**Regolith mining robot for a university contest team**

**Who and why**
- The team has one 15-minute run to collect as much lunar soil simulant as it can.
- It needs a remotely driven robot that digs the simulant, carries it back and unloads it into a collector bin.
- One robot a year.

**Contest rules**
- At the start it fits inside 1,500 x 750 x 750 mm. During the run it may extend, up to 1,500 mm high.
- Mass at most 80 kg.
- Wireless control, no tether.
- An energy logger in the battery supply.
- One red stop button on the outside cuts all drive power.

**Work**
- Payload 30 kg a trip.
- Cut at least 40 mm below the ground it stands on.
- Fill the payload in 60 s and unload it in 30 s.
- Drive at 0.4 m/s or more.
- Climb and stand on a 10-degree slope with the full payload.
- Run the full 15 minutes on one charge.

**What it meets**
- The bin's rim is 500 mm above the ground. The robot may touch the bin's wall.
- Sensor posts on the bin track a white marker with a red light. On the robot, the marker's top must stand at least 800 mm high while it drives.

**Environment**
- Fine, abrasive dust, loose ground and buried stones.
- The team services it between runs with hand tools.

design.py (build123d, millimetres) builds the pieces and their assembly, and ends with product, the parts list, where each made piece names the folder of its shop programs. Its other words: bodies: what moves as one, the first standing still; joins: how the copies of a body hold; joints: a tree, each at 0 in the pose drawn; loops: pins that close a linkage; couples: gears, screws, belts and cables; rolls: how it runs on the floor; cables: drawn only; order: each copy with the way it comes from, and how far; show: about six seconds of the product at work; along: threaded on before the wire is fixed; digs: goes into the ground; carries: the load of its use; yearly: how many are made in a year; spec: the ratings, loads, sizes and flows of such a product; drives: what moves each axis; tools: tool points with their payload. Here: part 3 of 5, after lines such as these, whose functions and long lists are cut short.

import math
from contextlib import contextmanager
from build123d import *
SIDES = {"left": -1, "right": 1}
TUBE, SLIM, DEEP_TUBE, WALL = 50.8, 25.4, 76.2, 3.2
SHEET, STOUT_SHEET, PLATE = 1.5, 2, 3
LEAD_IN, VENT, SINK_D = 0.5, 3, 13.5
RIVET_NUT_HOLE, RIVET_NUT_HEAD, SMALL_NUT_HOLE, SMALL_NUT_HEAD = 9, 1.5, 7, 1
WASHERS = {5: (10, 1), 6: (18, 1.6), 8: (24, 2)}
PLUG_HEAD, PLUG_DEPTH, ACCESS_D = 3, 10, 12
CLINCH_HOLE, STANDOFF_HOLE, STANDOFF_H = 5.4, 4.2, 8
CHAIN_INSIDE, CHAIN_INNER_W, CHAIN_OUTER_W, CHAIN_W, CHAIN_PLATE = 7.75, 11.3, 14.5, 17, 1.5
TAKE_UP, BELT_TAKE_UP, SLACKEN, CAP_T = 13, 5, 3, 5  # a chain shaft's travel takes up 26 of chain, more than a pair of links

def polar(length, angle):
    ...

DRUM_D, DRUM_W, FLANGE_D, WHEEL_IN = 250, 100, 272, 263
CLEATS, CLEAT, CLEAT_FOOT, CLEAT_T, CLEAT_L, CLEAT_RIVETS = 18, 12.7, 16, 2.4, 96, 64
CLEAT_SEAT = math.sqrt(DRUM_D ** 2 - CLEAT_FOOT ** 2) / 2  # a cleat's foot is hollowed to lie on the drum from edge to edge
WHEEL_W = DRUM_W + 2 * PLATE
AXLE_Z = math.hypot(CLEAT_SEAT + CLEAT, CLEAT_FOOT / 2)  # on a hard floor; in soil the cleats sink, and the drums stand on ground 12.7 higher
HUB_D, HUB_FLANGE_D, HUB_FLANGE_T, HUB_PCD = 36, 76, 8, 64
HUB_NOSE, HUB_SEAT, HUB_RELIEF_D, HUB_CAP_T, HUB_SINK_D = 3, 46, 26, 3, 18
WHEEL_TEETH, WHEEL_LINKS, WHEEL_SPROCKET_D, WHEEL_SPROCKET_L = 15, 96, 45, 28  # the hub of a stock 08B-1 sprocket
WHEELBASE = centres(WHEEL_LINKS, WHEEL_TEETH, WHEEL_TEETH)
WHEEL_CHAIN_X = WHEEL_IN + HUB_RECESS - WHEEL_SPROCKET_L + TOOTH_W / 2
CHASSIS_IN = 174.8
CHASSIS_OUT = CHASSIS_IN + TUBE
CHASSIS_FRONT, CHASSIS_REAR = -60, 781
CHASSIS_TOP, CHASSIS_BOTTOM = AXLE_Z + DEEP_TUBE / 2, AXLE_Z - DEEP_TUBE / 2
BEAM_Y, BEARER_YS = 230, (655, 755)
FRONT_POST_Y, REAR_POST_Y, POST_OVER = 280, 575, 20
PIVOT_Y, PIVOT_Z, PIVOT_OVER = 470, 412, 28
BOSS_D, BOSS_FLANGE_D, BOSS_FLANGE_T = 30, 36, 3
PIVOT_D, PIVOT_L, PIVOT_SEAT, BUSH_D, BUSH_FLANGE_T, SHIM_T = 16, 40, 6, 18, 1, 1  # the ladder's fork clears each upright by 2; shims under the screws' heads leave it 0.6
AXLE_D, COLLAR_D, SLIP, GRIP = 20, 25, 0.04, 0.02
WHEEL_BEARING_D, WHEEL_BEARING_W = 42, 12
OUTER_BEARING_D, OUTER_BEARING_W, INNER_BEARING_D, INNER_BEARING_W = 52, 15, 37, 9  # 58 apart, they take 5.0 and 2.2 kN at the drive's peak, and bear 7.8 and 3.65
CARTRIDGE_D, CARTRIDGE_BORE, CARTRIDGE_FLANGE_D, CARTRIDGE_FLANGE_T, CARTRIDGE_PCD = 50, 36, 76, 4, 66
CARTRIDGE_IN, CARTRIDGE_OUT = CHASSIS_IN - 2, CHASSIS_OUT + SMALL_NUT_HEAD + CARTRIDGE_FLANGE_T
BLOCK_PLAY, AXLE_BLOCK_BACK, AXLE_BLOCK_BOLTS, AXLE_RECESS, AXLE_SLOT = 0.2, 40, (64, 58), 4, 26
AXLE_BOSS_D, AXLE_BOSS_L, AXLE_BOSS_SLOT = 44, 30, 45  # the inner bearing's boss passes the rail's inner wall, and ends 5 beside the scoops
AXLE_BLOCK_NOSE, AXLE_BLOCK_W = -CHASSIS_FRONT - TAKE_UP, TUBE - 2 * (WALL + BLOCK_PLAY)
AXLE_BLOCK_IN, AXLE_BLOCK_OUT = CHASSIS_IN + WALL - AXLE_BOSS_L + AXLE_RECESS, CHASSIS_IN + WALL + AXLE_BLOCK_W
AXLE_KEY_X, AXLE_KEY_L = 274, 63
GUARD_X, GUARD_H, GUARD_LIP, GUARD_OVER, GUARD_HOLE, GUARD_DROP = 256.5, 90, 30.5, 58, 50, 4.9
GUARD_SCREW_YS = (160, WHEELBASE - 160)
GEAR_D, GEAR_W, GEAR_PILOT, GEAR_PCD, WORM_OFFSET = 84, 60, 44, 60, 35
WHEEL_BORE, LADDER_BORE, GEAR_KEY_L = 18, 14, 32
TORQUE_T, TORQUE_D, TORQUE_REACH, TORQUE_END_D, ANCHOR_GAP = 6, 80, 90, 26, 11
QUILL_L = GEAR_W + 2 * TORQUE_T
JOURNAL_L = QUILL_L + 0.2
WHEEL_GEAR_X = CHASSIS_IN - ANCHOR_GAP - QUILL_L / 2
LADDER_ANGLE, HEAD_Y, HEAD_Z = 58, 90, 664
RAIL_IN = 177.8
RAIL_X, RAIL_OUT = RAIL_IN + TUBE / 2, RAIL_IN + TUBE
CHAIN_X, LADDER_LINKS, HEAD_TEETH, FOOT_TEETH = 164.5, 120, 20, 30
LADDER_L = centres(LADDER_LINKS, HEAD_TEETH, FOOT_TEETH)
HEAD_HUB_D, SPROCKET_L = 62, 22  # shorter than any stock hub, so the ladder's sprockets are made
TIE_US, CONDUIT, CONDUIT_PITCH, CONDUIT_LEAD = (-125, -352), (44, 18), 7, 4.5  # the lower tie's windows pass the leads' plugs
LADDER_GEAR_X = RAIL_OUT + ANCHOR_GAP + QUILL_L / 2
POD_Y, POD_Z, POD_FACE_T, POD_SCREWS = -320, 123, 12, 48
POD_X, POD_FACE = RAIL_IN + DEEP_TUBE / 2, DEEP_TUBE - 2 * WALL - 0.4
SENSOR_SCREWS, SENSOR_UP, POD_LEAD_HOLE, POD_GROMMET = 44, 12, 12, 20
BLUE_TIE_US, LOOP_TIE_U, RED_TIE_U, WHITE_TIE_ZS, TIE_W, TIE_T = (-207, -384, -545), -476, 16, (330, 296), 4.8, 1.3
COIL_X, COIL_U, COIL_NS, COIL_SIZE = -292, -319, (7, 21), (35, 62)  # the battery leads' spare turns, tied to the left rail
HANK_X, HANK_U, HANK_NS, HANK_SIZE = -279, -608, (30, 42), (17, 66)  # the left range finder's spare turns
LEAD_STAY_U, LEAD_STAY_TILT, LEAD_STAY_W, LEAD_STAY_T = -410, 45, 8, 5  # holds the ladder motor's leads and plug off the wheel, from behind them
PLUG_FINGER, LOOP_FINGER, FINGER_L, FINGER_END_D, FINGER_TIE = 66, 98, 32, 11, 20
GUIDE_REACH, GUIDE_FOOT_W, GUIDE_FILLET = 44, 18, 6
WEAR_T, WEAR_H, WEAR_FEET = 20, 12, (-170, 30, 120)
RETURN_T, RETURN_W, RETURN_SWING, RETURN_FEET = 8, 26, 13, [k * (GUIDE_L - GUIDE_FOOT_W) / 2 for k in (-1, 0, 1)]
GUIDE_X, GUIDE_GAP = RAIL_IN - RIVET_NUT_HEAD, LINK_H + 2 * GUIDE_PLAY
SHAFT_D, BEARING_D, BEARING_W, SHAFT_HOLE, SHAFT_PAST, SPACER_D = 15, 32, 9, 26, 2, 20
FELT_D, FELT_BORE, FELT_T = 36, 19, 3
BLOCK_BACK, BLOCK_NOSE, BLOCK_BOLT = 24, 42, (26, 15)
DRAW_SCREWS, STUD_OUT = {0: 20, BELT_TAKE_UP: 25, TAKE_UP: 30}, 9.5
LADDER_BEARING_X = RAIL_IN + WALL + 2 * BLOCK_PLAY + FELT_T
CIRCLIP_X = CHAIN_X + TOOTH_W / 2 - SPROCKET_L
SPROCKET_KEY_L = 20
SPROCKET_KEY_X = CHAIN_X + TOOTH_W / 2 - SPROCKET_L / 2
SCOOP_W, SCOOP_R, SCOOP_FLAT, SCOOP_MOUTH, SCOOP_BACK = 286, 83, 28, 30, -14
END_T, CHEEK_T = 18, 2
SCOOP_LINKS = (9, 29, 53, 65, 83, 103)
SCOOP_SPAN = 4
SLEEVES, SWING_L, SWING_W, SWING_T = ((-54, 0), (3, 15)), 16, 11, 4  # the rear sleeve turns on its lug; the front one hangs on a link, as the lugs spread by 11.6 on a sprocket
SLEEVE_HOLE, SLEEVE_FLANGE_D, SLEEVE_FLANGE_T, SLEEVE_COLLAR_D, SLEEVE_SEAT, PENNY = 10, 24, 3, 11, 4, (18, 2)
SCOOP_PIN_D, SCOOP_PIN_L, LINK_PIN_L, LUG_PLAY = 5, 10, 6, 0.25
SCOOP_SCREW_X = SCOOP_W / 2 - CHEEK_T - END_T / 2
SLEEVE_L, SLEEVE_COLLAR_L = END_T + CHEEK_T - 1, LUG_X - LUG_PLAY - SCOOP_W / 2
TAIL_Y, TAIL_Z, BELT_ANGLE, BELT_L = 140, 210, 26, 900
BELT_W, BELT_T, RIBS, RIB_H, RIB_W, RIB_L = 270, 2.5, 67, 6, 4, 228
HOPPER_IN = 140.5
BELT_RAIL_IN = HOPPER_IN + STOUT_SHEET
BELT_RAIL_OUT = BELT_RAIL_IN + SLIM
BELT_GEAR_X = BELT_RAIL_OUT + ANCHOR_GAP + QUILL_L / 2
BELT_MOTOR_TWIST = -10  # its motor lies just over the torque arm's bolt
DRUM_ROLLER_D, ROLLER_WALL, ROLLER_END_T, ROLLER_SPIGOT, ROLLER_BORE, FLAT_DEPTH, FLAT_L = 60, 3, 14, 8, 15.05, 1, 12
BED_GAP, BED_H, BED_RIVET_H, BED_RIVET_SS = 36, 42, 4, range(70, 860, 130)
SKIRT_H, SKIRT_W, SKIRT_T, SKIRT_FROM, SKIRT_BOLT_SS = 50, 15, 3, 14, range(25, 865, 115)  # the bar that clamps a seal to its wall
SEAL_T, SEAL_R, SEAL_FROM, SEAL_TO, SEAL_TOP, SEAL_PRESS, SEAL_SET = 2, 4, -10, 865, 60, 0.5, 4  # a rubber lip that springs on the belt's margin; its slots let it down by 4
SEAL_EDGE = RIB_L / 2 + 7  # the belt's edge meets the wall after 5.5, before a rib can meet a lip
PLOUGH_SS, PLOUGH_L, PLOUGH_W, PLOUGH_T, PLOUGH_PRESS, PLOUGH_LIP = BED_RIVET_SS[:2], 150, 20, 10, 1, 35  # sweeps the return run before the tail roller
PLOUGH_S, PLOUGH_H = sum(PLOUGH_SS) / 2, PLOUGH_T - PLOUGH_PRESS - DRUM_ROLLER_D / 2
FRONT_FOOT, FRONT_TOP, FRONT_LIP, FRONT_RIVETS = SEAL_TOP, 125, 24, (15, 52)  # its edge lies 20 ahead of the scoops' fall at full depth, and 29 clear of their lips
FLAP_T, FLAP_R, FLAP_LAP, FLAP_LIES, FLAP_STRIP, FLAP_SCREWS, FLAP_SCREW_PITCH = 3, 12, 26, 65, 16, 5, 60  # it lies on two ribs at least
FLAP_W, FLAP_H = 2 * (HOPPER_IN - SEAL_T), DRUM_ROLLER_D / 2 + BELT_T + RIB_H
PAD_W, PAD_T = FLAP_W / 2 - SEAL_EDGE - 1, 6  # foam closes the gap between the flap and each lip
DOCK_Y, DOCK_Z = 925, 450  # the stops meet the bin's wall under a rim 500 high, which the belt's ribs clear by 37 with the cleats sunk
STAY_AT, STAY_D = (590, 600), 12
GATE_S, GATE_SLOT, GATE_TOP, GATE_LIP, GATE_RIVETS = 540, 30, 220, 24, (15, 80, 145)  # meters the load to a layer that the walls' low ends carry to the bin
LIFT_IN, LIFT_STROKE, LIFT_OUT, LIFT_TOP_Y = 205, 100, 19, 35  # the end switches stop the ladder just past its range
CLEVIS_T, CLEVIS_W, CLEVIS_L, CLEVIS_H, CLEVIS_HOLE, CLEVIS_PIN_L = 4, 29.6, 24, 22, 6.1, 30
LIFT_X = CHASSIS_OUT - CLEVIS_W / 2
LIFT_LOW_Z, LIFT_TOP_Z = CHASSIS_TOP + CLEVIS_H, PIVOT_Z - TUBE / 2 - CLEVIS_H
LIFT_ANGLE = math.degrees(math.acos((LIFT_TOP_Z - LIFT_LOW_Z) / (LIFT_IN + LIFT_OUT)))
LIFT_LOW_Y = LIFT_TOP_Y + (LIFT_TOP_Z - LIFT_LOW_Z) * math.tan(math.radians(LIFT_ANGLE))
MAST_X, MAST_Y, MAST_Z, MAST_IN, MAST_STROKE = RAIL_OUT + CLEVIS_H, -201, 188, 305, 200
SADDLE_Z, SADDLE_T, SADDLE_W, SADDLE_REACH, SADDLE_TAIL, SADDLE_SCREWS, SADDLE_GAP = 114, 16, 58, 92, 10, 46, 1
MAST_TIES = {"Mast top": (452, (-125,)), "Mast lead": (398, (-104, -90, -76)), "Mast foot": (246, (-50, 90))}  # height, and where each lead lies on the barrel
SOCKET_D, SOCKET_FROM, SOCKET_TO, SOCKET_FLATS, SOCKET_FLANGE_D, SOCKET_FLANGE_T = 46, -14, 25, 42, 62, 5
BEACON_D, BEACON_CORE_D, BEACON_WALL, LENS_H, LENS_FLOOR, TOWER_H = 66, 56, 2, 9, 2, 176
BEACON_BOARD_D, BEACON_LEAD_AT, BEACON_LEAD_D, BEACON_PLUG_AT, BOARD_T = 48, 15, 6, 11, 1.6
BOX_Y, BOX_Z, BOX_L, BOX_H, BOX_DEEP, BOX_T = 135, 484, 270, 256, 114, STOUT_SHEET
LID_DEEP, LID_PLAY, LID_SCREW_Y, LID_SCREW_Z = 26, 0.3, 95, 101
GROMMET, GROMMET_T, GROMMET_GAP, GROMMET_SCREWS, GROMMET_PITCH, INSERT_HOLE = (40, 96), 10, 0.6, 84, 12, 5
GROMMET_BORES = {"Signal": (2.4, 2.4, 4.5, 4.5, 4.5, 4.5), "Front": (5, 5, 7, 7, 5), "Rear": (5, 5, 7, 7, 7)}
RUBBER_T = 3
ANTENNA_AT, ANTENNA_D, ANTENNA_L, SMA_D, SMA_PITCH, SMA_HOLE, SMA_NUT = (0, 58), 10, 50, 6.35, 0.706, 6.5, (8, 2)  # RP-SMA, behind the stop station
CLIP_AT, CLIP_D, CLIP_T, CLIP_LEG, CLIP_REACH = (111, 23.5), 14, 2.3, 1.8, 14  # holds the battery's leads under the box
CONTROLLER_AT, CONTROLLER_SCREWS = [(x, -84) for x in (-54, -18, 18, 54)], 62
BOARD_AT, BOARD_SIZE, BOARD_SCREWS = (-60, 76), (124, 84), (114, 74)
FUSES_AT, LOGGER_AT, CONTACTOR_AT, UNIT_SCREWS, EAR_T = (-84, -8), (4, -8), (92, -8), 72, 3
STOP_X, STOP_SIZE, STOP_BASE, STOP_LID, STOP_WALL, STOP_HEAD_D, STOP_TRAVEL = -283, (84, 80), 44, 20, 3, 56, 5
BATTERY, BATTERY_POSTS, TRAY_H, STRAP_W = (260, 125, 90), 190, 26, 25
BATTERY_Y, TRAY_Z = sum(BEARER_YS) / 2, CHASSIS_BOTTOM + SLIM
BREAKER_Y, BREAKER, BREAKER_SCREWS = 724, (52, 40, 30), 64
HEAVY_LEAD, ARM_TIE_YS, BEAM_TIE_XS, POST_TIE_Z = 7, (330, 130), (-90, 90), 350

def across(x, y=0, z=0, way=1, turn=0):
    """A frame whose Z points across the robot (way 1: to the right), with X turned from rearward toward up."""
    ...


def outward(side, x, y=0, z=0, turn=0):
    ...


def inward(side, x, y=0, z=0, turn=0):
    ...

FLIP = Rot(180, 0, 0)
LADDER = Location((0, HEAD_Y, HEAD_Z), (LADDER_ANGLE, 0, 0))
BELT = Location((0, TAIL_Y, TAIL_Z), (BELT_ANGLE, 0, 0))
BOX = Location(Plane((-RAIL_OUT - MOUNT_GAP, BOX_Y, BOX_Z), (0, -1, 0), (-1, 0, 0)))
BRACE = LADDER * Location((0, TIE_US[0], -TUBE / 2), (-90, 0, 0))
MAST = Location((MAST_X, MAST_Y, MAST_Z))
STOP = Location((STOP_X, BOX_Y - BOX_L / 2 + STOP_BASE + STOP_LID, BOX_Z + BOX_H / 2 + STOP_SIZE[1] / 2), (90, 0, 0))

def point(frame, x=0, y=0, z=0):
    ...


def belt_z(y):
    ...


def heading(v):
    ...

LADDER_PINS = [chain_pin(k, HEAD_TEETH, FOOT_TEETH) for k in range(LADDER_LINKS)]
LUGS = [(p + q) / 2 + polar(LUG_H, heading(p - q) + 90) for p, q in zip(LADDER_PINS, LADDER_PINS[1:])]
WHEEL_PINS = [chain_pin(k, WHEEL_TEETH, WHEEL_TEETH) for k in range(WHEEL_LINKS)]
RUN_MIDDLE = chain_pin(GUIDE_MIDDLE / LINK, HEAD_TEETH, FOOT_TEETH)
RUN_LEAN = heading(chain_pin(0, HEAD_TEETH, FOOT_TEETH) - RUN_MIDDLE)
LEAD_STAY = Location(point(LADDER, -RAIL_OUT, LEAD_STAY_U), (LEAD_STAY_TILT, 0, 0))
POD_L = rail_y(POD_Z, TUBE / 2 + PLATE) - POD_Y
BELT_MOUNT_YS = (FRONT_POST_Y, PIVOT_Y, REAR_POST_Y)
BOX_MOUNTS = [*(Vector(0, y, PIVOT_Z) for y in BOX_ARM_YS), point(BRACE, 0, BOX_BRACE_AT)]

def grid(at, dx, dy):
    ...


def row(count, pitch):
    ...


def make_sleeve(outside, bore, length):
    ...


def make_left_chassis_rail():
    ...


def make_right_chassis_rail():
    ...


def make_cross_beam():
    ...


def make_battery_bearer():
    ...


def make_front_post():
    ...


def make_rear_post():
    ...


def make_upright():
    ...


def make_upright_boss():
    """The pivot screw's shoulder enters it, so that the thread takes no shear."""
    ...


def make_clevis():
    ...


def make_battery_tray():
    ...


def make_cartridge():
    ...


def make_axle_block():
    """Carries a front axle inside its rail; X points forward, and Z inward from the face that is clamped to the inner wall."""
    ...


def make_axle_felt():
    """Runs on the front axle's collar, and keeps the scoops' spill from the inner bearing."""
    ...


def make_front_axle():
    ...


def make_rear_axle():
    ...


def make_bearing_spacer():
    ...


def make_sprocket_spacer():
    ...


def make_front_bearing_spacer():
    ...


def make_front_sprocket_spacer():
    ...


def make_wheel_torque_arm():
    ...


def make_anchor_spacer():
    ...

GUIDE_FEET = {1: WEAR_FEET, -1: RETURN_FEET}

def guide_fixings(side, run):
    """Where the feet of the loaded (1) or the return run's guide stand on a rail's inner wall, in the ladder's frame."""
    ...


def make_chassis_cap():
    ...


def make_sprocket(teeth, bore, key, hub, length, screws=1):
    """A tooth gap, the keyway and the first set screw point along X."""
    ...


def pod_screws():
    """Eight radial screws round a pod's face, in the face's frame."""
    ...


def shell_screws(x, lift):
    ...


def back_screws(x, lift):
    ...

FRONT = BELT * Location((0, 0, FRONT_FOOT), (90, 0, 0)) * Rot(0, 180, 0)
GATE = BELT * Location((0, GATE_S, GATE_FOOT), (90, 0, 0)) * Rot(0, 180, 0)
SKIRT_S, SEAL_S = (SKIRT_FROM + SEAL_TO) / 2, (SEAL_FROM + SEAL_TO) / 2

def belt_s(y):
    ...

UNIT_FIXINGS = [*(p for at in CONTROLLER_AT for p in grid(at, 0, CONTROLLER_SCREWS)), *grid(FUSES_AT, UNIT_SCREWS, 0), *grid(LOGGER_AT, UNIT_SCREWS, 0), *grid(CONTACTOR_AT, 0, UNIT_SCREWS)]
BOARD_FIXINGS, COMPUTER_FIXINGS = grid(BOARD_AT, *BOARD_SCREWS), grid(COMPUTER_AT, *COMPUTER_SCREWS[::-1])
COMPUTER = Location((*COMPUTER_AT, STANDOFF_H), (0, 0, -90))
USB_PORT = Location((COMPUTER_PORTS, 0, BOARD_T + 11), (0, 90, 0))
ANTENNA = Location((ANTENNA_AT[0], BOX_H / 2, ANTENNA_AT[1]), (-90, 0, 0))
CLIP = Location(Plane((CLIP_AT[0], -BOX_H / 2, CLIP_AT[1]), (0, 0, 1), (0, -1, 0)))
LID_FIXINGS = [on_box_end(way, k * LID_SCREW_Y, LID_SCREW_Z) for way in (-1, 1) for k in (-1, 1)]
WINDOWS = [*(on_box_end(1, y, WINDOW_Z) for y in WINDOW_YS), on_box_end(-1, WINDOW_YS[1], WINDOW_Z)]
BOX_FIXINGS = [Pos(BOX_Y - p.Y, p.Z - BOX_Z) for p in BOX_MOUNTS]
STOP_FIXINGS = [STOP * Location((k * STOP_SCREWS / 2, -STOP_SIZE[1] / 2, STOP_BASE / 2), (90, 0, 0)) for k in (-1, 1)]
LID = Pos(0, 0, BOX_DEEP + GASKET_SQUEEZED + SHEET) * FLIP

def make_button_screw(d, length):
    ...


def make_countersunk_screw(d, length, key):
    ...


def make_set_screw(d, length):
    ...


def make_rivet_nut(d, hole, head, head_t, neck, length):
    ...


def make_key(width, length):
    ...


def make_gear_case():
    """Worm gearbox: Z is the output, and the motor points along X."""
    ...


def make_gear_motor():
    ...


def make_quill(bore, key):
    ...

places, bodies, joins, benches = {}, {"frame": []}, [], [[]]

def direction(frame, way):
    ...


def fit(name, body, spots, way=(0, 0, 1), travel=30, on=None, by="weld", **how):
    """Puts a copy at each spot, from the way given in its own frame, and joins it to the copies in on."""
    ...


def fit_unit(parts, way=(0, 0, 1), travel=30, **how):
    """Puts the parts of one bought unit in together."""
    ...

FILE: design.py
@contextmanager
def aside(name, way=None, travel=100, **how):
    """What is fitted in here is built on the bench, and then put in as one."""
    benches.append([])
    yield
    steps = benches.pop()
    benches[-1] += [{"group": name, "steps": steps}, {"put": ["@" + name], **(how or {"from": list(way), "travel": travel})}]


def screws(d, length, body, spots):
    return fit(f"Screw M{d}x{length}", body, spots, travel=length + 5)


def bolts(d, length, body, spots, grip):
    screws(d, length, body, spots)
    fit(f"Lock nut M{d}", body, [at * Pos(0, 0, -grip) * FLIP for at in spots], travel=15)


def set_screws(length, body, tips):
    """Each comes in along the X of the place where its tip bears."""
    fit(f"Set screw M6x{length}", body, [at * Location((length, 0, 0), (0, 90, 0)) for at in tips])


def fit_bearing(size, at, body, turning, seat):
    outer, inner = fit_unit([(f"Bearing {size} outer ring", body, at), (f"Bearing {size} inner ring", turning, at)])
    joins.append([outer, seat, "press"])
    return inner


def fit_gearmotor(kind, arm, arm_at, gear_at, shaft_at, body, turning, spacer="Anchor spacer"):
    """Hangs a gearmotor on a shaft's journal; shaft_at lies in the middle of the gearbox, with Z toward the shaft's end."""
    bore, key, end = (WHEEL_BORE, 6, 8) if kind == "Wheel" else (LADDER_BORE, 5, 6)
    fit(f"Key {key}x{GEAR_KEY_L}", turning, [shaft_at * Pos(bore / 2 - key / 2 - 0.5, 0, 4 + (GEAR_KEY_L - QUILL_L) / 2)], (1, 0, 0), 10)
    fit(spacer, body, [arm_at * Pos(TORQUE_REACH, 0, TORQUE_T)], (0, 0, -1), 60)
    with aside(f"{turning} gearmotor", direction(shaft_at, (0, 0, 1)), QUILL_L + 2):
        case, _, quill = fit_unit([(f"{kind} gear case", body, gear_at), (f"{kind} motor", body, gear_at), (f"{kind} gear quill", turning, shaft_at)])
        fit(arm, body, [arm_at])
        fit("Countersunk screw M6x16", body, [arm_at * Pos(0, 0, TORQUE_T) * Pos(polar(GEAR_PCD / 2, heading(Vector(direction(arm_at.inverse() * gear_at, (1, 0, 0)))) + 45 + 90 * k)) for k in range(4)])
    fit(f"Large washer M{end}", turning, [shaft_at * Pos(0, 0, JOURNAL_L - QUILL_L / 2)])
    screws(end, 20 if end == 8 else 16, turning, [shaft_at * Pos(0, 0, JOURNAL_L - QUILL_L / 2 + WASHERS[end][1])])
    return [case, quill]


def fit_blocks(kind, frame, rail_in, at, turn, body, turning, shaft):
    """Presses a bearing in its block onto each end of a shaft, and gives the blocks' places."""
    blocks = [frame * inward(side, rail_in + WALL + 2 * BLOCK_PLAY, at, 0, turn) for side in SIDES.values()]
    for name, block in zip(SIDES, blocks):
        with aside(f"{turning} {name} block", direction(block, (0, 0, -1)), 150):
            seat, = fit(f"{kind} block", body, [block])
            joins.append([fit_bearing(6002, block * Pos(0, 0, -FELT_T - BEARING_W), body, turning, seat), shaft, "press"])
            fit("Felt ring", body, [block * Pos(0, 0, -FELT_T)], on=[seat], by="glue")
    return blocks


def clamp_screws(body, spots):
    fit("Washer M5", body, spots)
    screws(5, 16, body, [at * Pos(0, 0, WASHERS[5][1]) for at in spots])


def fix_blocks(blocks, tube, gap, body, studs=False):
    """The screw in the cap draws a block toward the rail's end, and two more clamp it to the outer wall."""
    width = tube - 2 * (WALL + BLOCK_PLAY)
    for block in blocks:
        end = block * Location((BLOCK_NOSE + gap, 0, -width / 2), (0, 90, 0))
        fit("Rail cap" if tube == TUBE else "Belt rail cap", body, [end * Pos(-BLOCK_PLAY, 0)])
        screws(6, DRAW_SCREWS[gap], body, [end * Pos(0, 0, CAP_T)])
        spots = [block * Pos(BLOCK_BOLT[0], k * BLOCK_BOLT[1], -width - WALL) * FLIP for k in (-1, 1)]
        if studs:
            fit("Set screw M5x25", body, [at * Pos(0, 0, STUD_OUT) for at in spots])
            fit("Washer M5", body, spots)
            fit("Lock nut M5", body, [at * Pos(0, 0, WASHERS[5][1]) for at in spots])
        else:
            clamp_screws(body, spots)


def actuator_parts(kind, at, out, body, moving):
    return [(f"{kind} actuator case", body, at), (f"{kind} actuator nose", body, at), (f"{kind} actuator rod", moving, at * Pos(0, 0, out))]


AXLES = {"front": (0, heading(WHEEL_PINS[44] + Vector(WHEELBASE, 0))), "rear": (WHEELBASE, heading(WHEEL_PINS[-3]))}
LADDER_SHAFTS = {"head shaft": (0, heading(LADDER_PINS[-4])), "foot shaft": (-LADDER_L, heading(LADDER_PINS[54] + Vector(LADDER_L, 0)))}
ROLLERS = {"drive roller": BELT_L, "tail roller": 0}
LIFTS = {name: Location(Plane((side * LIFT_X, LIFT_LOW_Y, LIFT_LOW_Z), (0, *tuple(polar(1, LIFT_ANGLE))[:2]), (0, *tuple(polar(1, LIFT_ANGLE + 90))[:2]))) for name, side in SIDES.items()}
PODS = {name: Location((side * POD_X, POD_Y, POD_Z), (90, 0, 0)) for name, side in SIDES.items()}
POD_BACKS = {name: Location((side * POD_X, POD_Y + POD_L, POD_Z), (LADDER_ANGLE, 0, 90 - side * 90)) for name, side in SIDES.items()}
BEACON = MAST * Pos(0, 0, MAST_IN)
TRAY = Pos(0, BATTERY_Y, TRAY_Z)
MAIN_BREAKER = Location((-CHASSIS_IN - TUBE / 2, BREAKER_Y, CHASSIS_TOP + RIVET_NUT_HEAD), (0, 0, 90))
BREAKER_FIXINGS = [MAIN_BREAKER * at for at in grid((0, 0), BREAKER_SCREWS, 0)]
CONNECTORS = [Location(at, (0, tilt, 0)) for at, tilt in (((289, -228, 458), 0), ((326, -200, 461), 30), ((331, -250, 431), 35), ((299, -205, 353), 80))]
MOTOR_PLUG = LEAD_STAY * Location(Plane((-PLUG_FINGER, -FINGER_TIE, LEAD_STAY_T / 2 + 4), (0, 0, 1), (0, 1, 0)))
SIGNAL_TIE = Location(Plane((-276, -42, 476), (7, 0, 4), (4, -3, -7)))
RED_LEAD_TIE = LADDER * Location(Plane((-256, -462, 20), (0, 0, 1), (-1, 3, 0)))

HANK_TIE = LADDER * Location(Plane((HANK_X + HANK_SIZE[0], HANK_U, HANK_NS[0] + 4.8), (0, 0, 1), (0, 1, 0)))
motors, sprockets, tyres, plugs, scoops = {}, {}, {}, [], []


def cartridge_screws(side, x):
    return [outward(side, x, WHEELBASE, AXLE_Z) * Pos(polar(CARTRIDGE_PCD / 2, 45 + 90 * k)) for k in range(4)]


def build_chassis():
    rails = [fit("Left chassis rail", "frame", [Pos(-CHASSIS_IN - TUBE / 2, 0, AXLE_Z)])[0]]
    cross = fit("Cross beam", "frame", [Location((0, BEAM_Y, CHASSIS_BOTTOM + TUBE / 2), (0, 0, 90))], on=rails)
    bearers = fit("Battery bearer", "frame", [Location((0, y, CHASSIS_BOTTOM + SLIM / 2), (0, 0, 90)) for y in BEARER_YS], on=rails)
    rails += fit("Right chassis rail", "frame", [Pos(CHASSIS_IN + TUBE / 2, 0, AXLE_Z)], (1, 0, 0), on=cross + bearers)
    fit("Battery tray", "frame", [TRAY], on=bearers)
    for side, rail in zip(SIDES.values(), rails):
        for name, y in zip(("Front post", "Upright", "Rear post"), BELT_MOUNT_YS):
            post = fit(name, "frame", [Location((side * (CHASSIS_IN + SLIM / 2), y, CHASSIS_TOP), (90, 90 - side * 90, 0))], (0, 1, 0), on=[rail])
            if y == PIVOT_Y:
                fit("Upright boss", "frame", [inward(side, CHASSIS_IN + SLIM, PIVOT_Y, PIVOT_Z)], on=post)
            else:
                plugs.append(("Post plug", "frame", Pos(side * (CHASSIS_IN + SLIM / 2), y, belt_z(y) + POST_OVER), post))
        fit("Clevis", "frame", [Pos(side * LIFT_X, LIFT_LOW_Y, CHASSIS_TOP)], on=[rail])
    for side, rail in zip(SIDES.values(), rails):
        fit("Rivet nut M6", "frame", [outward(side, CHASSIS_OUT, y, AXLE_Z) for y in GUARD_SCREW_YS], on=[rail], by="crimp")
        fit("Rivet nut M5", "frame", cartridge_screws(side, CHASSIS_OUT), on=[rail], by="crimp")
        plugs.append(("Chassis plug", "frame", Location((side * (CHASSIS_IN + TUBE / 2), CHASSIS_REAR, AXLE_Z), (-90, 0, 0)), [rail]))
    fit("Rivet nut M6", "frame", [at * Pos(0, 0, -RIVET_NUT_HEAD) for at in BREAKER_FIXINGS], on=rails[:1], by="crimp")


def build_running_gear(name, side):
    block = inward(side, CHASSIS_IN + WALL, 0, AXLE_Z, 180)
    widths = {6004: WHEEL_BEARING_W, 6304: OUTER_BEARING_W, 6904: INNER_BEARING_W}
    for end, housing, at, inner, outer, sizes, spacers, way in (
            ("front", "Axle block", block, AXLE_BLOCK_IN, AXLE_BLOCK_OUT, (6904, 6304), ("Front bearing spacer", "Front sprocket spacer"), (0, -1, 0)),
            ("rear", "Bearing cartridge", outward(side, CARTRIDGE_IN, WHEELBASE, AXLE_Z), CARTRIDGE_IN, CARTRIDGE_OUT, (6004, 6004), ("Bearing spacer", "Sprocket spacer"), (side, 0, 0))):
        y, turn = AXLES[end]
        wheel, axle = f"{name} {end} wheel", outward(side, 0, y, AXLE_Z, turn)
        with aside(f"{name} {end} axle", way, 150):
            seat, = fit(housing, "frame", [at])
            rings = [fit_bearing(sizes[1], axle * Pos(0, 0, outer - widths[sizes[1]]), "frame", wheel, seat)]
            fit(spacers[0], wheel, [axle * Pos(0, 0, inner + widths[sizes[0]])], (0, 0, -1), 70)
            rings.append(fit_bearing(sizes[0], axle * Pos(0, 0, inner + widths[sizes[0]]) * FLIP, "frame", wheel, seat))
            fit(f"{end.capitalize()} axle", wheel, [axle], (0, 0, -1), 170, on=rings, by="press")
            if end == "front":
                fit("Axle felt", "frame", [block * Pos(0, 0, AXLE_BOSS_L - FELT_T - LEAD_IN)], on=[seat], by="glue")
        fit(spacers[1], wheel, [axle * Pos(0, 0, outer)], travel=100)
        fit(f"Key 6x{AXLE_KEY_L}", wheel, [axle * Pos(AXLE_D / 2 - 3.5, 0, AXLE_KEY_X)], (1, 0, 0), 10)
        if end == "rear":
            screws(5, 20, "frame", cartridge_screws(side, CARTRIDGE_OUT))
        sprockets[wheel], = fit("Wheel sprocket", wheel, [axle * Pos(0, 0, WHEEL_CHAIN_X)], travel=80)
        set_screws(10, wheel, [axle * Pos(0, 0, WHEEL_CHAIN_X + WHEEL_SPROCKET_L / 2) * at for at in (Pos(AXLE_D / 2 + 2.5, 0), Rot(0, 0, 90) * Pos(AXLE_D / 2, 0))])
    nose = block * Location((-CHASSIS_FRONT, 0, -AXLE_BLOCK_W / 2), (0, 90, 0))
    fit("Chassis cap", "frame", [nose * Pos(BLOCK_PLAY, 0)])
    screws(6, DRAW_SCREWS[TAKE_UP], "frame", [nose * Pos(0, 0, CAP_T)])  # draws the front axle forward, to tighten the chain
    clamp_screws("frame", [block * Pos(0, 0, WALL) * at for at in grid((0, 0), *AXLE_BLOCK_BOLTS)])
    arm = outward(side, WHEEL_GEAR_X + GEAR_W / 2, WHEELBASE, AXLE_Z)
    motors[wheel] = fit_gearmotor("Wheel", "Wheel torque arm", arm, across(side * WHEEL_GEAR_X, WHEELBASE, AXLE_Z, -1, 180), axle * Pos(0, 0, WHEEL_GEAR_X) * FLIP, "frame", wheel)
    bolts(8, 80, "frame", [arm * Pos(TORQUE_REACH, 0) * FLIP], TORQUE_T + ANCHOR_GAP + TUBE)
    fit("Wheel chain", "frame", [across(side * WHEEL_CHAIN_X, WHEELBASE, AXLE_Z)], in_place="wound")  # closed by its connecting link
    fit("Guard spacer", "frame", [outward(side, CHASSIS_OUT + RIVET_NUT_HEAD, y, AXLE_Z) for y in GUARD_SCREW_YS], travel=40)
    fit("Chain guard", "frame", [inward(side, GUARD_X, WHEELBASE * (1 - side) / 2, AXLE_Z, 90 - side * 90)], (0, 0, -1), 80)
    screws(6, 50, "frame", [outward(side, GUARD_X, y, AXLE_Z) for y in GUARD_SCREW_YS])


def build_wheel(name, side, end):
    y, turn = AXLES[end]
    wheel, hub = f"{name} {end} wheel", outward(side, WHEEL_IN, y, AXLE_Z, turn)
    circle = [Pos(polar(HUB_PCD / 2, 45 + 90 * k)) for k in range(4)]
    stance = -math.degrees(math.asin(CLEAT_FOOT / 2 / AXLE_Z))  # one cleat's edge stands on the ground
    middle = WHEEL_IN + WHEEL_W / 2
    with aside(wheel, (side, 0, 0), 60):
        fit("Wheel hub", wheel, [hub])
        inner = fit("Inner disc", wheel, [hub], (0, 0, -1))
        screws(5, 10, wheel, [hub * at * FLIP for at in circle])
        drum = fit("Drum", wheel, [outward(side, middle, y, AXLE_Z, stance)], travel=WHEEL_W + 5, on=inner)
        fit("Outer disc", wheel, [hub * Pos(0, 0, WHEEL_W - PLATE)], on=drum)
        screws(5, 10, wheel, [hub * Pos(0, 0, WHEEL_W) * at for at in circle])
        cleats = [Location((side * middle, y, AXLE_Z), (stance + k * 360 / CLEATS, 0, 0)) * Pos(0, 0, CLEAT_SEAT) for k in range(CLEATS)]
        tyres[wheel] = fit("Cleat", wheel, cleats, travel=20)
        fit("Cleat rivet", wheel, [at * Pos(k * CLEAT_RIVETS / 2, 0, CLEAT_T) for at in cleats for k in (-1, 1)], travel=20)
    fit("Hub cap", wheel, [hub * Pos(0, 0, WHEEL_W + HUB_NOSE)])
    fit("Countersunk screw M8x80", wheel, [hub * Pos(0, 0, WHEEL_W + HUB_NOSE + HUB_CAP_T)], travel=95)


def build_roller(roller, s):
    shaft_at, turn, gap = BELT * across(0, s, 0, -1, -90), 0 if s else 180, 0 if s else BELT_TAKE_UP
    ends = [shaft_at * flip * Pos(0, 0, BELT_W / 2 - ROLLER_END_T) for flip in (Pos(), FLIP)]
    with aside(roller, direction(BELT, (0, 1 if s else -1, 0)), 100):
        tube = fit("Roller tube", roller, [shaft_at])
        fit("Roller end", roller, ends, on=tube)
        shaft, = fit("Belt drive shaft" if s else "Tail shaft", roller, [shaft_at], travel=340)
        set_screws(20, roller, [at * Pos(SHAFT_D / 2 - FLAT_DEPTH, 0, ROLLER_END_T / 2) for at in ends])
        fit("Roller spacer", roller, [at * Pos(0, 0, ROLLER_END_T) for at in ends], travel=130)
        blocks = fit_blocks("Belt", BELT, BELT_RAIL_IN, s, turn, "frame", roller, shaft)
    fix_blocks(blocks, SLIM, gap, "frame")


def build_hopper_seals():
    for side in SIDES.values():
        fit("Skirt seal", "frame", [BELT * Location((side * HOPPER_IN, SEAL_S, 0), (0, 0, 90 - side * 90))], travel=60)
        fit("Skirt", "frame", [BELT * across(side * (HOPPER_IN - SEAL_T - SKIRT_T / 2), 0, SKIRT_H)], (0, 0, -side))
        bolts(4, 14, "frame", [BELT * inward(side, HOPPER_IN - SEAL_T - SKIRT_T, s, SKIRT_H) for s in SKIRT_BOLT_SS], SKIRT_T + SEAL_T + STOUT_SHEET)
    strip = FRONT * Pos(0, 0, -FLAP_T - STOUT_SHEET)
    with aside("hopper front", direction(BELT, (0, 0, 1)), 200):
        fit("Hopper front", "frame", [FRONT])
        flap = fit("Tail flap", "frame", [FRONT], (0, 0, -1), 100)
        fit("Flap pad", "frame", [BELT * Pos(side * (SEAL_EDGE + PAD_W / 2), FLAP_R + FLAP_LIES / 2, FLAP_H) for side in SIDES.values()], (0, 0, -1), on=flap, by="glue")
        fit("Flap strip", "frame", [strip], (0, 0, -1))
        bolts(4, 14, "frame", [strip * Pos(x, FLAP_LAP / 2) * FLIP for x in row(FLAP_SCREWS, FLAP_SCREW_PITCH)], STOUT_SHEET + FLAP_T + SHEET)
    fit("Wall rivet", "frame", [FRONT * outward(side, BELT_RAIL_IN, y, FRONT_LIP / 2) for side in SIDES.values() for y in FRONT_RIVETS])


def build_hopper():
    with aside("hopper", (0, 0, 1), 300):
        fit("Slider bed", "frame", [BELT * Location((0, 0, DRUM_ROLLER_D / 2), (0, 180, 0))])
        with aside("plough", direction(BELT, (0, 0, -1)), 60):
            carrier = fit("Plough carrier", "frame", [BELT * Pos(0, PLOUGH_S, PLOUGH_H)])
            fit("Plough", "frame", [BELT * Pos(0, PLOUGH_S, PLOUGH_H)], (0, 0, -1), on=carrier, by="glue")
        for name, side in SIDES.items():
            fit("Hopper wall", "frame", [BELT * across(side * (HOPPER_IN + STOUT_SHEET / 2))], (0, 0, side))
            foot = Pos(side * (BELT_RAIL_IN + SLIM / 2), DOCK_Y - SLIM / 2, DOCK_Z)
            with aside(f"{name} belt rail", (side, 0, 0), 30):
                rail = fit(f"{name.capitalize()} belt rail", "frame", [BELT * Pos(foot.position.X, 0)])
                stop = fit("Docking stop", "frame", [foot * Rot(90, 0, 0)], (0, -1, 0), on=rail)
                fit("Rim skid", "frame", [BELT * across(foot.position.X)], (0, 0, side), on=rail + stop)
                fit("Rivet nut M6", "frame", [BELT * outward(side, BELT_RAIL_OUT, belt_s(y)) for y in BELT_MOUNT_YS], on=rail, by="crimp")
            plugs.append(("Post plug", "frame", foot * FLIP, stop))
            for rivet, spots in (("Plough rivet", PLOUGH_SS), ("Bed rivet", BED_RIVET_SS[len(PLOUGH_SS):])):
                fit(rivet, "frame", [BELT * inward(side, HOPPER_IN - SHEET * (2 if s in PLOUGH_SS else 1), s, BED_RIVET_H) for s in spots])
        for roller, s in ROLLERS.items():
            build_roller(roller, s)
        arm = BELT * inward(-1, BELT_GEAR_X - GEAR_W / 2, BELT_L, 0, 180)
        motors["drive roller"] = fit_gearmotor("Head", "Belt torque arm", arm, arm * Location((0, 0, -GEAR_W / 2), (0, 0, BELT_MOTOR_TWIST)) * FLIP, BELT * across(-BELT_GEAR_X, BELT_L, 0, -1, -90), "frame", "drive roller", "Belt anchor spacer")
        bolts(8, 60, "frame", [BELT * inward(-1, HOPPER_IN - SHEET, BELT_L - TORQUE_REACH)], SHEET + STOUT_SHEET + SLIM + ANCHOR_GAP + TORQUE_T)
        fit("Belt", "frame", [BELT * across(0, BELT_L / 2)], in_place="wound")  # laced round its rollers
        build_hopper_seals()
        fit("Hopper gate", "frame", [GATE], (0, 1, 0), 200)
        fit("Wall rivet", "frame", [GATE * outward(side, BELT_RAIL_IN, y, GATE_LIP / 2) for side in SIDES.values() for y in GATE_RIVETS])
        fit("Hopper stay", "frame", [across(0, *STAY_AT)], (0, 1, 0), 100)
        screws(5, 10, "frame", [outward(side, BELT_RAIL_IN, *STAY_AT) for side in SIDES.values()])
    for side in SIDES.values():
        fit("Mount spacer", "frame", [outward(side, BELT_RAIL_OUT + RIVET_NUT_HEAD, y, belt_z(y), 90) for y in BELT_MOUNT_YS], (0, 1, 0), 40)
        fit("Screw M6x30", "frame", [outward(side, CHASSIS_IN + WALL, y, belt_z(y)) for y in BELT_MOUNT_YS], travel=60)


def halves(at):
    """The places of two like halves that close round a lead."""
    return [at, at * Rot(0, 0, 180)]


def build_ladder_frame():
    """The rails are tacked with both shafts and their blocks in them as gauges, so that the blocks lie on the outer walls."""
    rails = fit("Left rail", "ladder", [LADDER * Pos(-RAIL_X, 0)])
    ties = [fit(name, "ladder", [LADDER * Location((0, u, 0), (0, 0, 90))], on=rails)[0] for name, u in zip(("Ladder tie", "Conduit tie"), TIE_US)]
    rails += fit("Right rail", "ladder", [LADDER * Pos(RAIL_X, 0)], (1, 0, 0), on=ties)
    arms, braces, bosses = [], [], []
    for (name, side), rail in zip(SIDES.items(), rails):
        x = side * (RAIL_OUT - SLIM / 2)
        arms += fit(f"{name.capitalize()} arm", "ladder", [Pos(x, 0, PIVOT_Z)], (0, 1, 0), on=[rail])
        braces += fit(f"{name.capitalize()} brace", "ladder", [BRACE * Pos(x, 0)], (side, 0, 0), on=[rail, arms[-1]])
        bosses += fit("Arm boss", "ladder", [outward(side, RAIL_OUT - SLIM, PIVOT_Y, PIVOT_Z)], on=arms[-1:])
        fit("Clevis", "ladder", [Pos(side * LIFT_X, LIFT_TOP_Y, PIVOT_Z - TUBE / 2) * FLIP], on=arms[-1:])
        back = fit("Pod back", "ladder", [POD_BACKS[name]], on=[rail])
        fit("Pod", "ladder", [Pos(side * POD_X, POD_Y, POD_Z)], (0, -1, 0), on=back)
        plugs.append(("Arm plug", "ladder", Location((x, PIVOT_Y + PIVOT_OVER, PIVOT_Z), (-90, 0, 0)), arms[-1:]))
    fit("Clevis", "ladder", [across(RAIL_OUT, MAST_Y, MAST_Z)], on=rails[1:])
    fit("Mast saddle", "ladder", [MAST * Pos(0, 0, SADDLE_Z)], (1, 0, 0), on=rails[1:])
    fit("Lead stay", "ladder", [LEAD_STAY], (-1, 0, 0), on=rails[:1])
    for side, boss in zip(SIDES.values(), bosses):
        fit("Pivot bush", "ladder", [outward(side, RAIL_OUT + BOSS_FLANGE_T, PIVOT_Y, PIVOT_Z), inward(side, RAIL_OUT - SLIM, PIVOT_Y, PIVOT_Z)], on=[boss], by="press")
    for k, (name, side) in enumerate(SIDES.items()):  # the grommets' halves are glued on once the leads are through
        for at in halves(LADDER * outward(side, RAIL_OUT + RUBBER_T / 2, TIE_US[1], 0, 90)):
            fit("Conduit grommet", "ladder", [at], travel=10, on=[rails[k]], by="glue")
        for at in halves(POD_BACKS[name] * Pos(TUBE / 2, 0, -PLATE - RUBBER_T / 2)):
            fit("Pod grommet", "ladder", [at], (0, 0, -1), 10, on=[f"Pod back-{k + 1}"], by="glue")
    for p, tube in zip(BOX_MOUNTS, (arms[0], arms[0], braces[0])):
        fit("Rivet nut M6", "ladder", [outward(-1, RAIL_OUT, p.Y, p.Z)], on=[tube], by="crimp")


def build_scoop(k, link):
    lead, trail = LUGS[link], LUGS[link + SCOOP_SPAN]
    lugs, sleeves = lead - trail, Vector(SLEEVES[1]) - Vector(SLEEVES[0])
    rise = heading(lugs) + math.degrees(math.acos((lugs.length ** 2 + sleeves.length ** 2 - SWING_L ** 2) / (2 * lugs.length * sleeves.length)))
    scoop = LADDER * Location((0, trail.X, trail.Y), (rise - heading(sleeves), 0, 0)) * Pos(0, -SLEEVES[0][0], -SLEEVES[0][1])
    swing, collar = heading(trail + polar(sleeves.length, rise) - lead), SCOOP_W / 2 + SLEEVE_COLLAR_L
    pins, first = [(side, y, z) for side in SIDES.values() for y, z in SLEEVES], len(bodies["ladder"])
    for name, side in SIDES.items():
        pin = LADDER * outward(side, collar, lead.X, lead.Y, swing)
        with aside(f"{name} link of scoop {k + 1}", path=[direction(pin, (0, 0, 10)), direction(pin, (80, 0, 0))]):
            fit("Scoop link", "ladder", [pin * Pos(0, 0, 1.5 * LUG_PLAY + CHAIN_PLATE)])
            fit("Link pin", "ladder", [pin], travel=15)
        fit("Flange nut M4", "ladder", [pin * FLIP], travel=15)
    with aside(f"scoop {k + 1}", direction(scoop, (0, 0, 1))):
        fit("Scoop back", "ladder", [scoop * Pos(0, 0, SCOOP_BACK - SHEET)])
        ends = fit("Scoop end", "ladder", [scoop * across(side * SCOOP_SCREW_X) for side in SIDES.values()], (0, 1, 0))
        for side, end in zip(SIDES.values(), ends):
            fit("Scoop cheek", "ladder", [scoop * across(side * (SCOOP_W - CHEEK_T) / 2)], (0, 0, side), on=[end], by="glue")
        fit("Scoop screw", "ladder", [scoop * at for side in SIDES.values() for at in back_screws(side * SCOOP_SCREW_X, SHEET)], travel=20)
        fit("Scoop sleeve", "ladder", [scoop * outward(side, SCOOP_W / 2, y, z) for side, y, z in pins])
        inside = [scoop * inward(side, SCOOP_W / 2 - CHEEK_T - END_T, y, z) for side, y, z in pins]
        fit("Penny washer M5", "ladder", inside)
        screws(5, 10, "ladder", [at * Pos(0, 0, PENNY[1]) for at in inside])
        fit("Scoop shell", "ladder", [scoop])
        fit("Scoop screw", "ladder", [scoop * at for side in SIDES.values() for at in shell_screws(side * SCOOP_SCREW_X, SHEET)], travel=20)
    fit("Scoop pin", "ladder", [scoop * outward(side, collar - SLEEVE_SEAT, y, z) for side, y, z in pins], travel=20)
    scoops.extend(bodies["ladder"][first:])


def build_chain_shaft(name, u, turn):
    hubs, gap = [LADDER * inward(side, CHAIN_X, u, 0, turn) for side in SIDES.values()], TAKE_UP if u else 0
    with aside(name, direction(LADDER, (0, -1 if u else 1, 0)), 100):
        shaft, = fit(name.capitalize(), name, [LADDER * across(0, u, 0, 1, turn)])
        fit("Circlip", name, [at * Pos(0, 0, CHAIN_X - CIRCLIP_X) for at in hubs], (0, 0, -1), 170, on=[shaft], by="snap")
        fit(f"Key 5x{SPROCKET_KEY_L}", name, [at * Pos(SHAFT_D / 2 - 3, 0, CHAIN_X - SPROCKET_KEY_X) for at in hubs], (1, 0, 0), 10)
        sprockets[name] = fit(f"{name.split()[0].capitalize()} sprocket", name, hubs, (0, 0, -1), 170)
        set_screws(10 if u else 20, name, [at * Pos(SHAFT_D / 2 + 2, 0, SPROCKET_L / 2) for at in hubs])
        fit("Shaft spacer", name, [at * Pos(0, 0, CHAIN_X - LADDER_BEARING_X) for at in hubs], (0, 0, -1), 150)
        blocks = fit_blocks("Ladder", LADDER, RAIL_IN, u, 180 if u else 0, "ladder", name, shaft)
    fix_blocks(blocks, TUBE, gap, "ladder", studs=not u)


def fix_guides(run, thickness, length):
    """The guides stand on their rivet nuts' heads, and the rails' ties pass behind them."""
    for side in SIDES.values():
        feet = [LADDER * at * Pos(0, 0, RIVET_NUT_HEAD + thickness) for at in guide_fixings(side, run)]
        way_in = [[-side * 2 * length, 0, 0], direction(LADDER, (0, 0, 200))]
        fit("Large washer M6", "ladder", feet, path=way_in)
        fit(f"Screw M6x{length}", "ladder", [at * Pos(0, 0, WASHERS[6][1]) for at in feet], path=way_in)


def build_bucket_line():
    for name, side in SIDES.items():
        fit("Rivet nut M6", "ladder", [LADDER * at for run in GUIDE_FEET for at in guide_fixings(side, run)], on=[f"{name.capitalize()} rail-1"], by="crimp")
        fit("Wear strip", "ladder", [LADDER * across(side * (GUIDE_X - WEAR_T / 2), RUN_MIDDLE.X, RUN_MIDDLE.Y, 1, RUN_LEAN)], (0, 1, 0), 80)
    fix_guides(1, WEAR_T, 40)
    for name, side in SIDES.items():
        fit(f"{name.capitalize()} bucket chain", "ladder", [LADDER * across(side * CHAIN_X)], in_place="wound")  # closed by its connecting link
    for k, link in enumerate(SCOOP_LINKS):
        build_scoop(k, link)
    for side in SIDES.values():  # pushed in aslant between rail and chain, and swung shut over the chain's plates
        guide = LADDER * inward(side, GUIDE_X, RUN_MIDDLE.X, -RUN_MIDDLE.Y, 90 - side * 90 - RUN_LEAN)
        fit("Return guide", "ladder", [guide], turn={"at": list(point(guide, 0, -GUIDE_REACH / 2, RETURN_T - 2)), "axis": direction(guide, (-1, 0, 0)), "angle": RETURN_SWING},
            path=[direction(guide * Rot(-RETURN_SWING, 0, 0), (0, 52, 0)), direction(guide, (0, 150, 0))])
    fix_guides(-1, RETURN_T, 30)


def build_ladder():
    with aside("ladder", (0, -0.6, 0.8), 500):
        build_ladder_frame()
        for name, (u, turn) in LADDER_SHAFTS.items():
            build_chain_shaft(name, u, turn)
        arm = LADDER * inward(1, LADDER_GEAR_X - GEAR_W / 2, 0, 0, 180)
        motors["head shaft"] = fit_gearmotor("Head", "Head torque arm", arm, arm * Location((0, 0, -GEAR_W / 2), (0, 0, LADDER_ANGLE - 90)) * FLIP, LADDER * across(LADDER_GEAR_X, 0, 0, 1, LADDER_SHAFTS["head shaft"][1]), "ladder", "head shaft")
        bolts(8, 80, "ladder", [LADDER * inward(1, RAIL_IN, -TORQUE_REACH)], TUBE + ANCHOR_GAP + TORQUE_T)
        build_bucket_line()
        for name, pod in PODS.items():
            with aside(f"{name} range finder", (0, -1, 0), 40):
                fit("Pod face", "ladder", [pod])
                sensor = pod * Pos(0, SENSOR_UP, -POD_FACE_T) * FLIP
                fit("Range finder", "ladder", [sensor])
                screws(3, 10, "ladder", [sensor * Pos(0, 0, EAR_T) * at for at in grid((0, 0), SENSOR_SCREWS, 0)])
            screws(3, 10, "ladder", [pod * at for at in pod_screws()])
    for name, side in SIDES.items():
        seat = outward(side, CHASSIS_IN + SLIM - PIVOT_SEAT, PIVOT_Y, PIVOT_Z)
        with aside(f"{name} pivot screw", (side, 0, 0), 60):
            fit("Pivot screw", "frame", [seat])
            fit("Pivot shim", "frame", [seat * Pos(0, 0, PIVOT_L - SHIM_T)], (0, 0, -1), 60)
        motors[f"{name} lift"] = fit_unit(actuator_parts("Lift", LIFTS[name], LIFT_OUT, f"{name} lift case", f"{name} lift rod"), path=[[0, -38, 0], [side * 120, 0, 0]])
        for body, y, z in (("frame", LIFT_LOW_Y, LIFT_LOW_Z), ("ladder", LIFT_TOP_Y, LIFT_TOP_Z)):
            pin = outward(side, LIFT_X + CLEVIS_W / 2 - CLEVIS_PIN_L, y, z)
            fit("Clevis screw", body, [pin], travel=45)
            fit("Lock nut M5", body, [pin * FLIP], path=[[-side * 12, 0, 0], [0, BEAM_Y - y, 0], [0, 0, 500]])


def build_grommet(name, at, box):
    """The half toward the box's back is glued in, and the one toward the lid is screwed to it."""
    fixed, loose = sorted((at, at * Rot(0, 180, 0)), key=lambda half: direction(half, (1, 0, 0))[0], reverse=True)
    ends = [across(GROMMET[0] / 2, y) for y in row(2, GROMMET_SCREWS)]
    inside = direction(at, (0, 0, -1))
    with aside(f"{name} grommet", inside, 30):
        half = fit(f"{name} grommet", "ladder", [fixed], on=box, by="glue")
        fit("Insert M4x8", "ladder", [fixed * end for end in ends], on=half, by="press")
    fit(f"{name} grommet", "ladder", [loose], path=[[30 * v for v in inside]])
    screws(4, 40, "ladder", [loose * end for end in ends])

def build_control_box():
    fit("Mount spacer", "ladder", [outward(-1, RAIL_OUT + RIVET_NUT_HEAD, p.Y, p.Z) for p in BOX_MOUNTS])
    with aside("control box", (-1, 0, 0)):
        box = fit("Control box", "ladder", [BOX])
        fit("Clinch nut M4", "ladder", [BOX * at * FLIP for at in UNIT_FIXINGS] + [BOX * at * Pos(0, 0, -BOX_T) * FLIP for at in LID_FIXINGS], on=box, by="press")
        fit("Standoff M3x8", "ladder", [BOX * at for at in BOARD_FIXINGS], (0, 0, -1), on=box, by="press")
        fit("Standoff M2.5x8", "ladder", [BOX * at for at in COMPUTER_FIXINGS], (0, 0, -1), on=box, by="press")
        for name, at in zip(GROMMET_BORES, WINDOWS):
            build_grommet(name, BOX * at * Pos(0, 0, -BOX_T - GROMMET_T / 2), box)
        fit("Antenna socket", "ladder", [BOX * ANTENNA * Pos(0, 0, -BOX_T)], (0, 0, -1))
        fit("Antenna nut", "ladder", [BOX * ANTENNA])
        fit("Antenna", "ladder", [BOX * ANTENNA * Pos(0, 0, SMA_NUT[1])])
        fit("P-clip", "ladder", [BOX * CLIP])
        bolts(5, 12, "ladder", [BOX * CLIP * Pos(0, 0, CLIP_LEG)], CLIP_LEG + BOX_T)
        heads = [STOP * at * Pos(0, 0, STOP_BASE + STOP_LID - 3) for at in grid((0, 0), STOP_SIZE[0] - 15, STOP_SIZE[1] - 14)]
        fit_unit([*((f"Stop {part}", "ladder", STOP) for part in ("base", "lid", "switch")), ("Stop head", "stop button", STOP), *(("Stop lid screw", "ladder", at) for at in heads)], (0, 1, 0))
        screws(4, 10, "ladder", [at * Pos(0, 0, BOX_T) for at in STOP_FIXINGS])
        fit("Gland", "ladder", [STOP * Location((-STOP_SIZE[0] / 2, 0, STOP_BASE / 2), (0, -90, 0))])
        floor = BOX * Pos(0, 0, BOX_T)
        fit("Motor controller", "ladder", [floor * Location(at, (0, 0, 90)) for at in CONTROLLER_AT], travel=BOX_DEEP)
        for name, at, turn in (("Fuse block", FUSES_AT, 0), ("Energy logger", LOGGER_AT, 0), ("Contactor", CONTACTOR_AT, 90)):
            fit(name, "ladder", [floor * Location(at, (0, 0, turn))], travel=BOX_DEEP)
        screws(4, 8, "ladder", [floor * at * Pos(0, 0, EAR_T) for at in UNIT_FIXINGS])
        fit("Control board", "ladder", [BOX * Pos(*BOARD_AT, STANDOFF_H)], travel=BOX_DEEP)
        fit("Computer", "ladder", [BOX * COMPUTER], travel=BOX_DEEP)
        for d, spots in ((3, BOARD_FIXINGS), (2.5, COMPUTER_FIXINGS)):
            screws(d, 6, "ladder", [BOX * at * Pos(0, 0, STANDOFF_H + BOARD_T) for at in spots])
        fit("USB plug", "ladder", [BOX * COMPUTER * USB_PORT], path=[[0, 0, -14], [-BOX_DEEP, 0, 0]])
    screws(6, 25, "ladder", [floor * at for at in BOX_FIXINGS])
    with aside("lid", (-1, 0, 0), 40):
        lid = fit("Box lid", "ladder", [BOX * LID])
        fit("Lid gasket", "ladder", [BOX * LID * Pos(0, 0, SHEET)], on=lid, by="glue")
    screws(4, 8, "ladder", [BOX * at * Pos(0, 0, SHEET + LID_PLAY) for at in LID_FIXINGS])


def build_mast():
    motors["mast"] = fit_unit(actuator_parts("Mast", MAST, 0, "ladder", "beacon"), (1, 0, 0), 80)
    pin = MAST * Rot(90, 0, 0) * Pos(0, 0, CLEVIS_W / 2 - CLEVIS_PIN_L)
    fit("Clevis screw", "ladder", [pin], travel=45)
    fit("Lock nut M5", "ladder", [pin * FLIP], travel=15)
    fit("Saddle cap", "ladder", [MAST * Pos(0, 0, SADDLE_Z)], (1, 0, 0), on=motors["mast"][:1], by="clamp")
    screws(5, 35, "ladder", [MAST * across(CLEVIS_H, k * SADDLE_SCREWS / 2, SADDLE_Z + SADDLE_T / 2) for k in (-1, 1)])
    with aside("beacon", (0, 0, 1), 40):
        socket = fit("Beacon socket", "beacon", [BEACON])
        top = BEACON * Pos(0, 0, SOCKET_TO)
        fit("Insert M4x8", "beacon", [top], on=socket, by="press")
        fit("Beacon lens", "beacon", [top])
        fit("Beacon board", "beacon", [top * Pos(0, 0, LENS_FLOOR)])
        fit("Beacon rod", "beacon", [top * Pos(0, 0, LENS_H + TOWER_H + 6)])
        fit("Nut M4", "beacon", [top * Pos(0, 0, LENS_FLOOR + BOARD_T)], travel=200)
        fit("Beacon tower", "beacon", [top * Pos(0, 0, LENS_H)], travel=200)
        fit("Lock nut M4", "beacon", [top * Pos(0, 0, LENS_H + TOWER_H)])
    bolts(6, 50, "beacon", [BEACON * Rot(90, 0, 0) * Pos(0, 0, SOCKET_FLATS / 2)], SOCKET_FLATS)


def build_robot():
    build_chassis()
    for name, side in SIDES.items():
        build_running_gear(name, side)
    fit("Main breaker", "frame", [MAIN_BREAKER])
    screws(6, 25, "frame", [at * Pos(0, 0, EAR_T) for at in BREAKER_FIXINGS])
    build_hopper()
    build_ladder()
    fit("Blue tie", "ladder", [LADDER * Pos(-RAIL_X, u) for u in BLUE_TIE_US], on=["Left rail-1"], by="tie", in_place="tied")
    fit("Red tie", "ladder", [LADDER * Pos(-RAIL_X, RED_TIE_U)], on=["Left rail-1"], by="tie", in_place="tied")
    fit("Loop tie", "ladder", [LADDER * Pos(-RAIL_X, LOOP_TIE_U)], on=["Left rail-1"], by="tie", in_place="tied")
    for name, side in SIDES.items():
        fit("Rail tape", "ladder", [LADDER * Location((side * RAIL_X, BLOCK_NOSE + CAP_T, 0), (-90, 0, 0))], on=[f"{name.capitalize()} rail-1"], by="glue")
    fit("Coil tie", "ladder", [LADDER * Pos(-RAIL_X, COIL_U)], on=["Left rail-1"], by="tie", in_place="tied")
    for name, body, at, tube in plugs:
        fit(name, body, [at], travel=PLUG_DEPTH + 5, on=tube, by="press")
    fit("Arm tie", "ladder", [Pos(SLIM / 2 - RAIL_OUT, y, PIVOT_Z) * FLIP for y in ARM_TIE_YS], on=["Left arm-1"], by="tie", in_place="tied")
    fit("Beam tie", "frame", [Location((x, BEAM_Y, CHASSIS_BOTTOM + TUBE / 2), (0, 0, 90)) for x in BEAM_TIE_XS], on=["Cross beam-1"], by="tie", in_place="tied")
    fit("Post tie", "frame", [outward(-1, CHASSIS_IN + SLIM / 2, REAR_POST_Y, POST_TIE_Z)], on=["Rear post-1"], by="tie", in_place="tied")
    build_control_box()
    build_mast()
    for name, z in zip(("Upper mast tie", "Lower mast tie"), WHITE_TIE_ZS):
        fit(name, "ladder", [Location((MAST_X, MAST_Y, z), (90, 0, 0))], on=["Right rail-1"], by="tie", in_place="tied")
    fit("Signal tie", "ladder", [SIGNAL_TIE], in_place="tied")
    fit("Red lead tie", "ladder", [RED_LEAD_TIE], in_place="tied")
    fit("Hank tie", "ladder", [HANK_TIE], in_place="tied")
    for name, (z, _) in MAST_TIES.items():
        fit(f"{name} tie", "ladder", [Pos(MAST_X, MAST_Y, z)], on=motors["mast"][:1], by="tie", in_place="tied")
    motor_plug = fit("Motor plug", "ladder", [MOTOR_PLUG], (1, 0, 0))
    for name, x, held in (("Plug tie", PLUG_FINGER, motor_plug), ("Motor lead tie", LOOP_FINGER, [])):
        fit(name, "ladder", [LEAD_STAY * Pos(-x, -FINGER_TIE)], on=["Lead stay-1", *held], by="tie", in_place="tied")
    for body, at in zip(("ladder", "beacon", "ladder", "ladder"), CONNECTORS):  # they hang on their leads, and the second one follows the mast up
        fit("Connector", body, [at], (0, 0, 1))
    for name, side in SIDES.items():
        for end in AXLES:
            build_wheel(name, side, end)
    fit("Battery", "frame", [TRAY * Pos(0, 0, SHEET)], path=[[0, 0, TRAY_H + 2], [0, 200, 0]])
    fit("Battery strap", "frame", [TRAY], on=["Battery tray-1"], by="tie", in_place="tied")


build_robot()


def placed(name, piece):
    return [at * piece for at in places[name]]


if __name__ == "__main__":
    assembly = Compound(children=[
        *placed("Left chassis rail", make_left_chassis_rail()),  # Left chassis rail
        *placed("Cross beam", make_cross_beam()),  # Cross beam
        *placed("Battery bearer", make_battery_bearer()),  # Battery bearer
        *placed("Right chassis rail", make_right_chassis_rail()),  # Right chassis rail
        *placed("Battery tray", make_battery_tray()),  # Battery tray
        *placed("Front post", make_front_post()),  # Front post
        *placed("Upright", make_upright()),  # Upright
        *placed("Upright boss", make_upright_boss()),  # Upright boss
        *placed("Rear post", make_rear_post()),  # Rear post
        *placed("Clevis", make_clevis()),  # Clevis
        *placed("Rivet nut M6", make_rivet_nut(6, RIVET_NUT_HOLE, 13, RIVET_NUT_HEAD, 10, 16.5)),  # Rivet nut M6
        *placed("Rivet nut M5", make_rivet_nut(5, SMALL_NUT_HOLE, 10, SMALL_NUT_HEAD, 9, 14.5)),  # Rivet nut M5
        *placed("Axle block", make_axle_block()),  # Axle block
        *placed("Bearing 6304 outer ring", make_sleeve(OUTER_BEARING_D, 30.6, OUTER_BEARING_W)),  # Bearing 6304 outer ring
        *placed("Bearing 6304 inner ring", make_sleeve(30.4, AXLE_D, OUTER_BEARING_W)),  # Bearing 6304 inner ring
        *placed("Bearing 6904 outer ring", make_sleeve(INNER_BEARING_D, 25.8, INNER_BEARING_W)),  # Bearing 6904 outer ring
        *placed("Bearing 6904 inner ring", make_sleeve(25.6, AXLE_D, INNER_BEARING_W)),  # Bearing 6904 inner ring
        *placed("Axle felt", make_axle_felt()),  # Axle felt
        *placed("Bearing 6004 outer ring", make_sleeve(WHEEL_BEARING_D, 27.2, WHEEL_BEARING_W)),  # Bearing 6004 outer ring
        *placed("Bearing 6004 inner ring", make_sleeve(27, AXLE_D, WHEEL_BEARING_W)),  # Bearing 6004 inner ring
        *placed("Front bearing spacer", make_front_bearing_spacer()),  # Front bearing spacer
        *placed("Front axle", make_front_axle()),  # Front axle
        *placed("Front sprocket spacer", make_front_sprocket_spacer()),  # Front sprocket spacer
        *placed("Key 6x63", make_key(6, AXLE_KEY_L)),  # Key 6x63
        *placed("Wheel sprocket", make_sprocket(WHEEL_TEETH, AXLE_D, 6, WHEEL_SPROCKET_D, WHEEL_SPROCKET_L, screws=2)),  # Wheel sprocket
        *placed("Set screw M6x10", make_set_screw(6, 10)),  # Set screw M6x10
        *placed("Bearing cartridge", make_cartridge()),  # Bearing cartridge
        *placed("Bearing spacer", make_bearing_spacer()),  # Bearing spacer
        *placed("Rear axle", make_rear_axle()),  # Rear axle
        *placed("Sprocket spacer", make_sprocket_spacer()),  # Sprocket spacer
        *placed("Screw M5x20", make_button_screw(5, 20)),  # Screw M5x20
        *placed("Chassis cap", make_chassis_cap()),  # Chassis cap
        *placed("Screw M6x30", make_button_screw(6, 30)),  # Screw M6x30
        *placed("Washer M5", make_sleeve(WASHERS[5][0], 5.3, WASHERS[5][1])),  # Washer M5
        *placed("Screw M5x16", make_button_screw(5, 16)),  # Screw M5x16
        *placed("Key 6x32", make_key(6, 32)),  # Key 6x32
        *placed("Anchor spacer", make_anchor_spacer()),  # Anchor spacer
        *placed("Wheel gear case", make_gear_case()),  # Wheel gear case
        *placed("Wheel motor", make_gear_motor()),  # Wheel motor
        *placed("Wheel gear quill", make_quill(WHEEL_BORE, 6)),  # Wheel gear quill
        *placed("Wheel torque arm", make_wheel_torque_arm()),  # Wheel torque arm
        *placed("Countersunk screw M6x16", make_countersunk_screw(6, 16, 4)),  # Countersunk screw M6x16
        *placed("Large washer M8", make_sleeve(WASHERS[8][0], 8.4, WASHERS[8][1])),  # Large washer M8
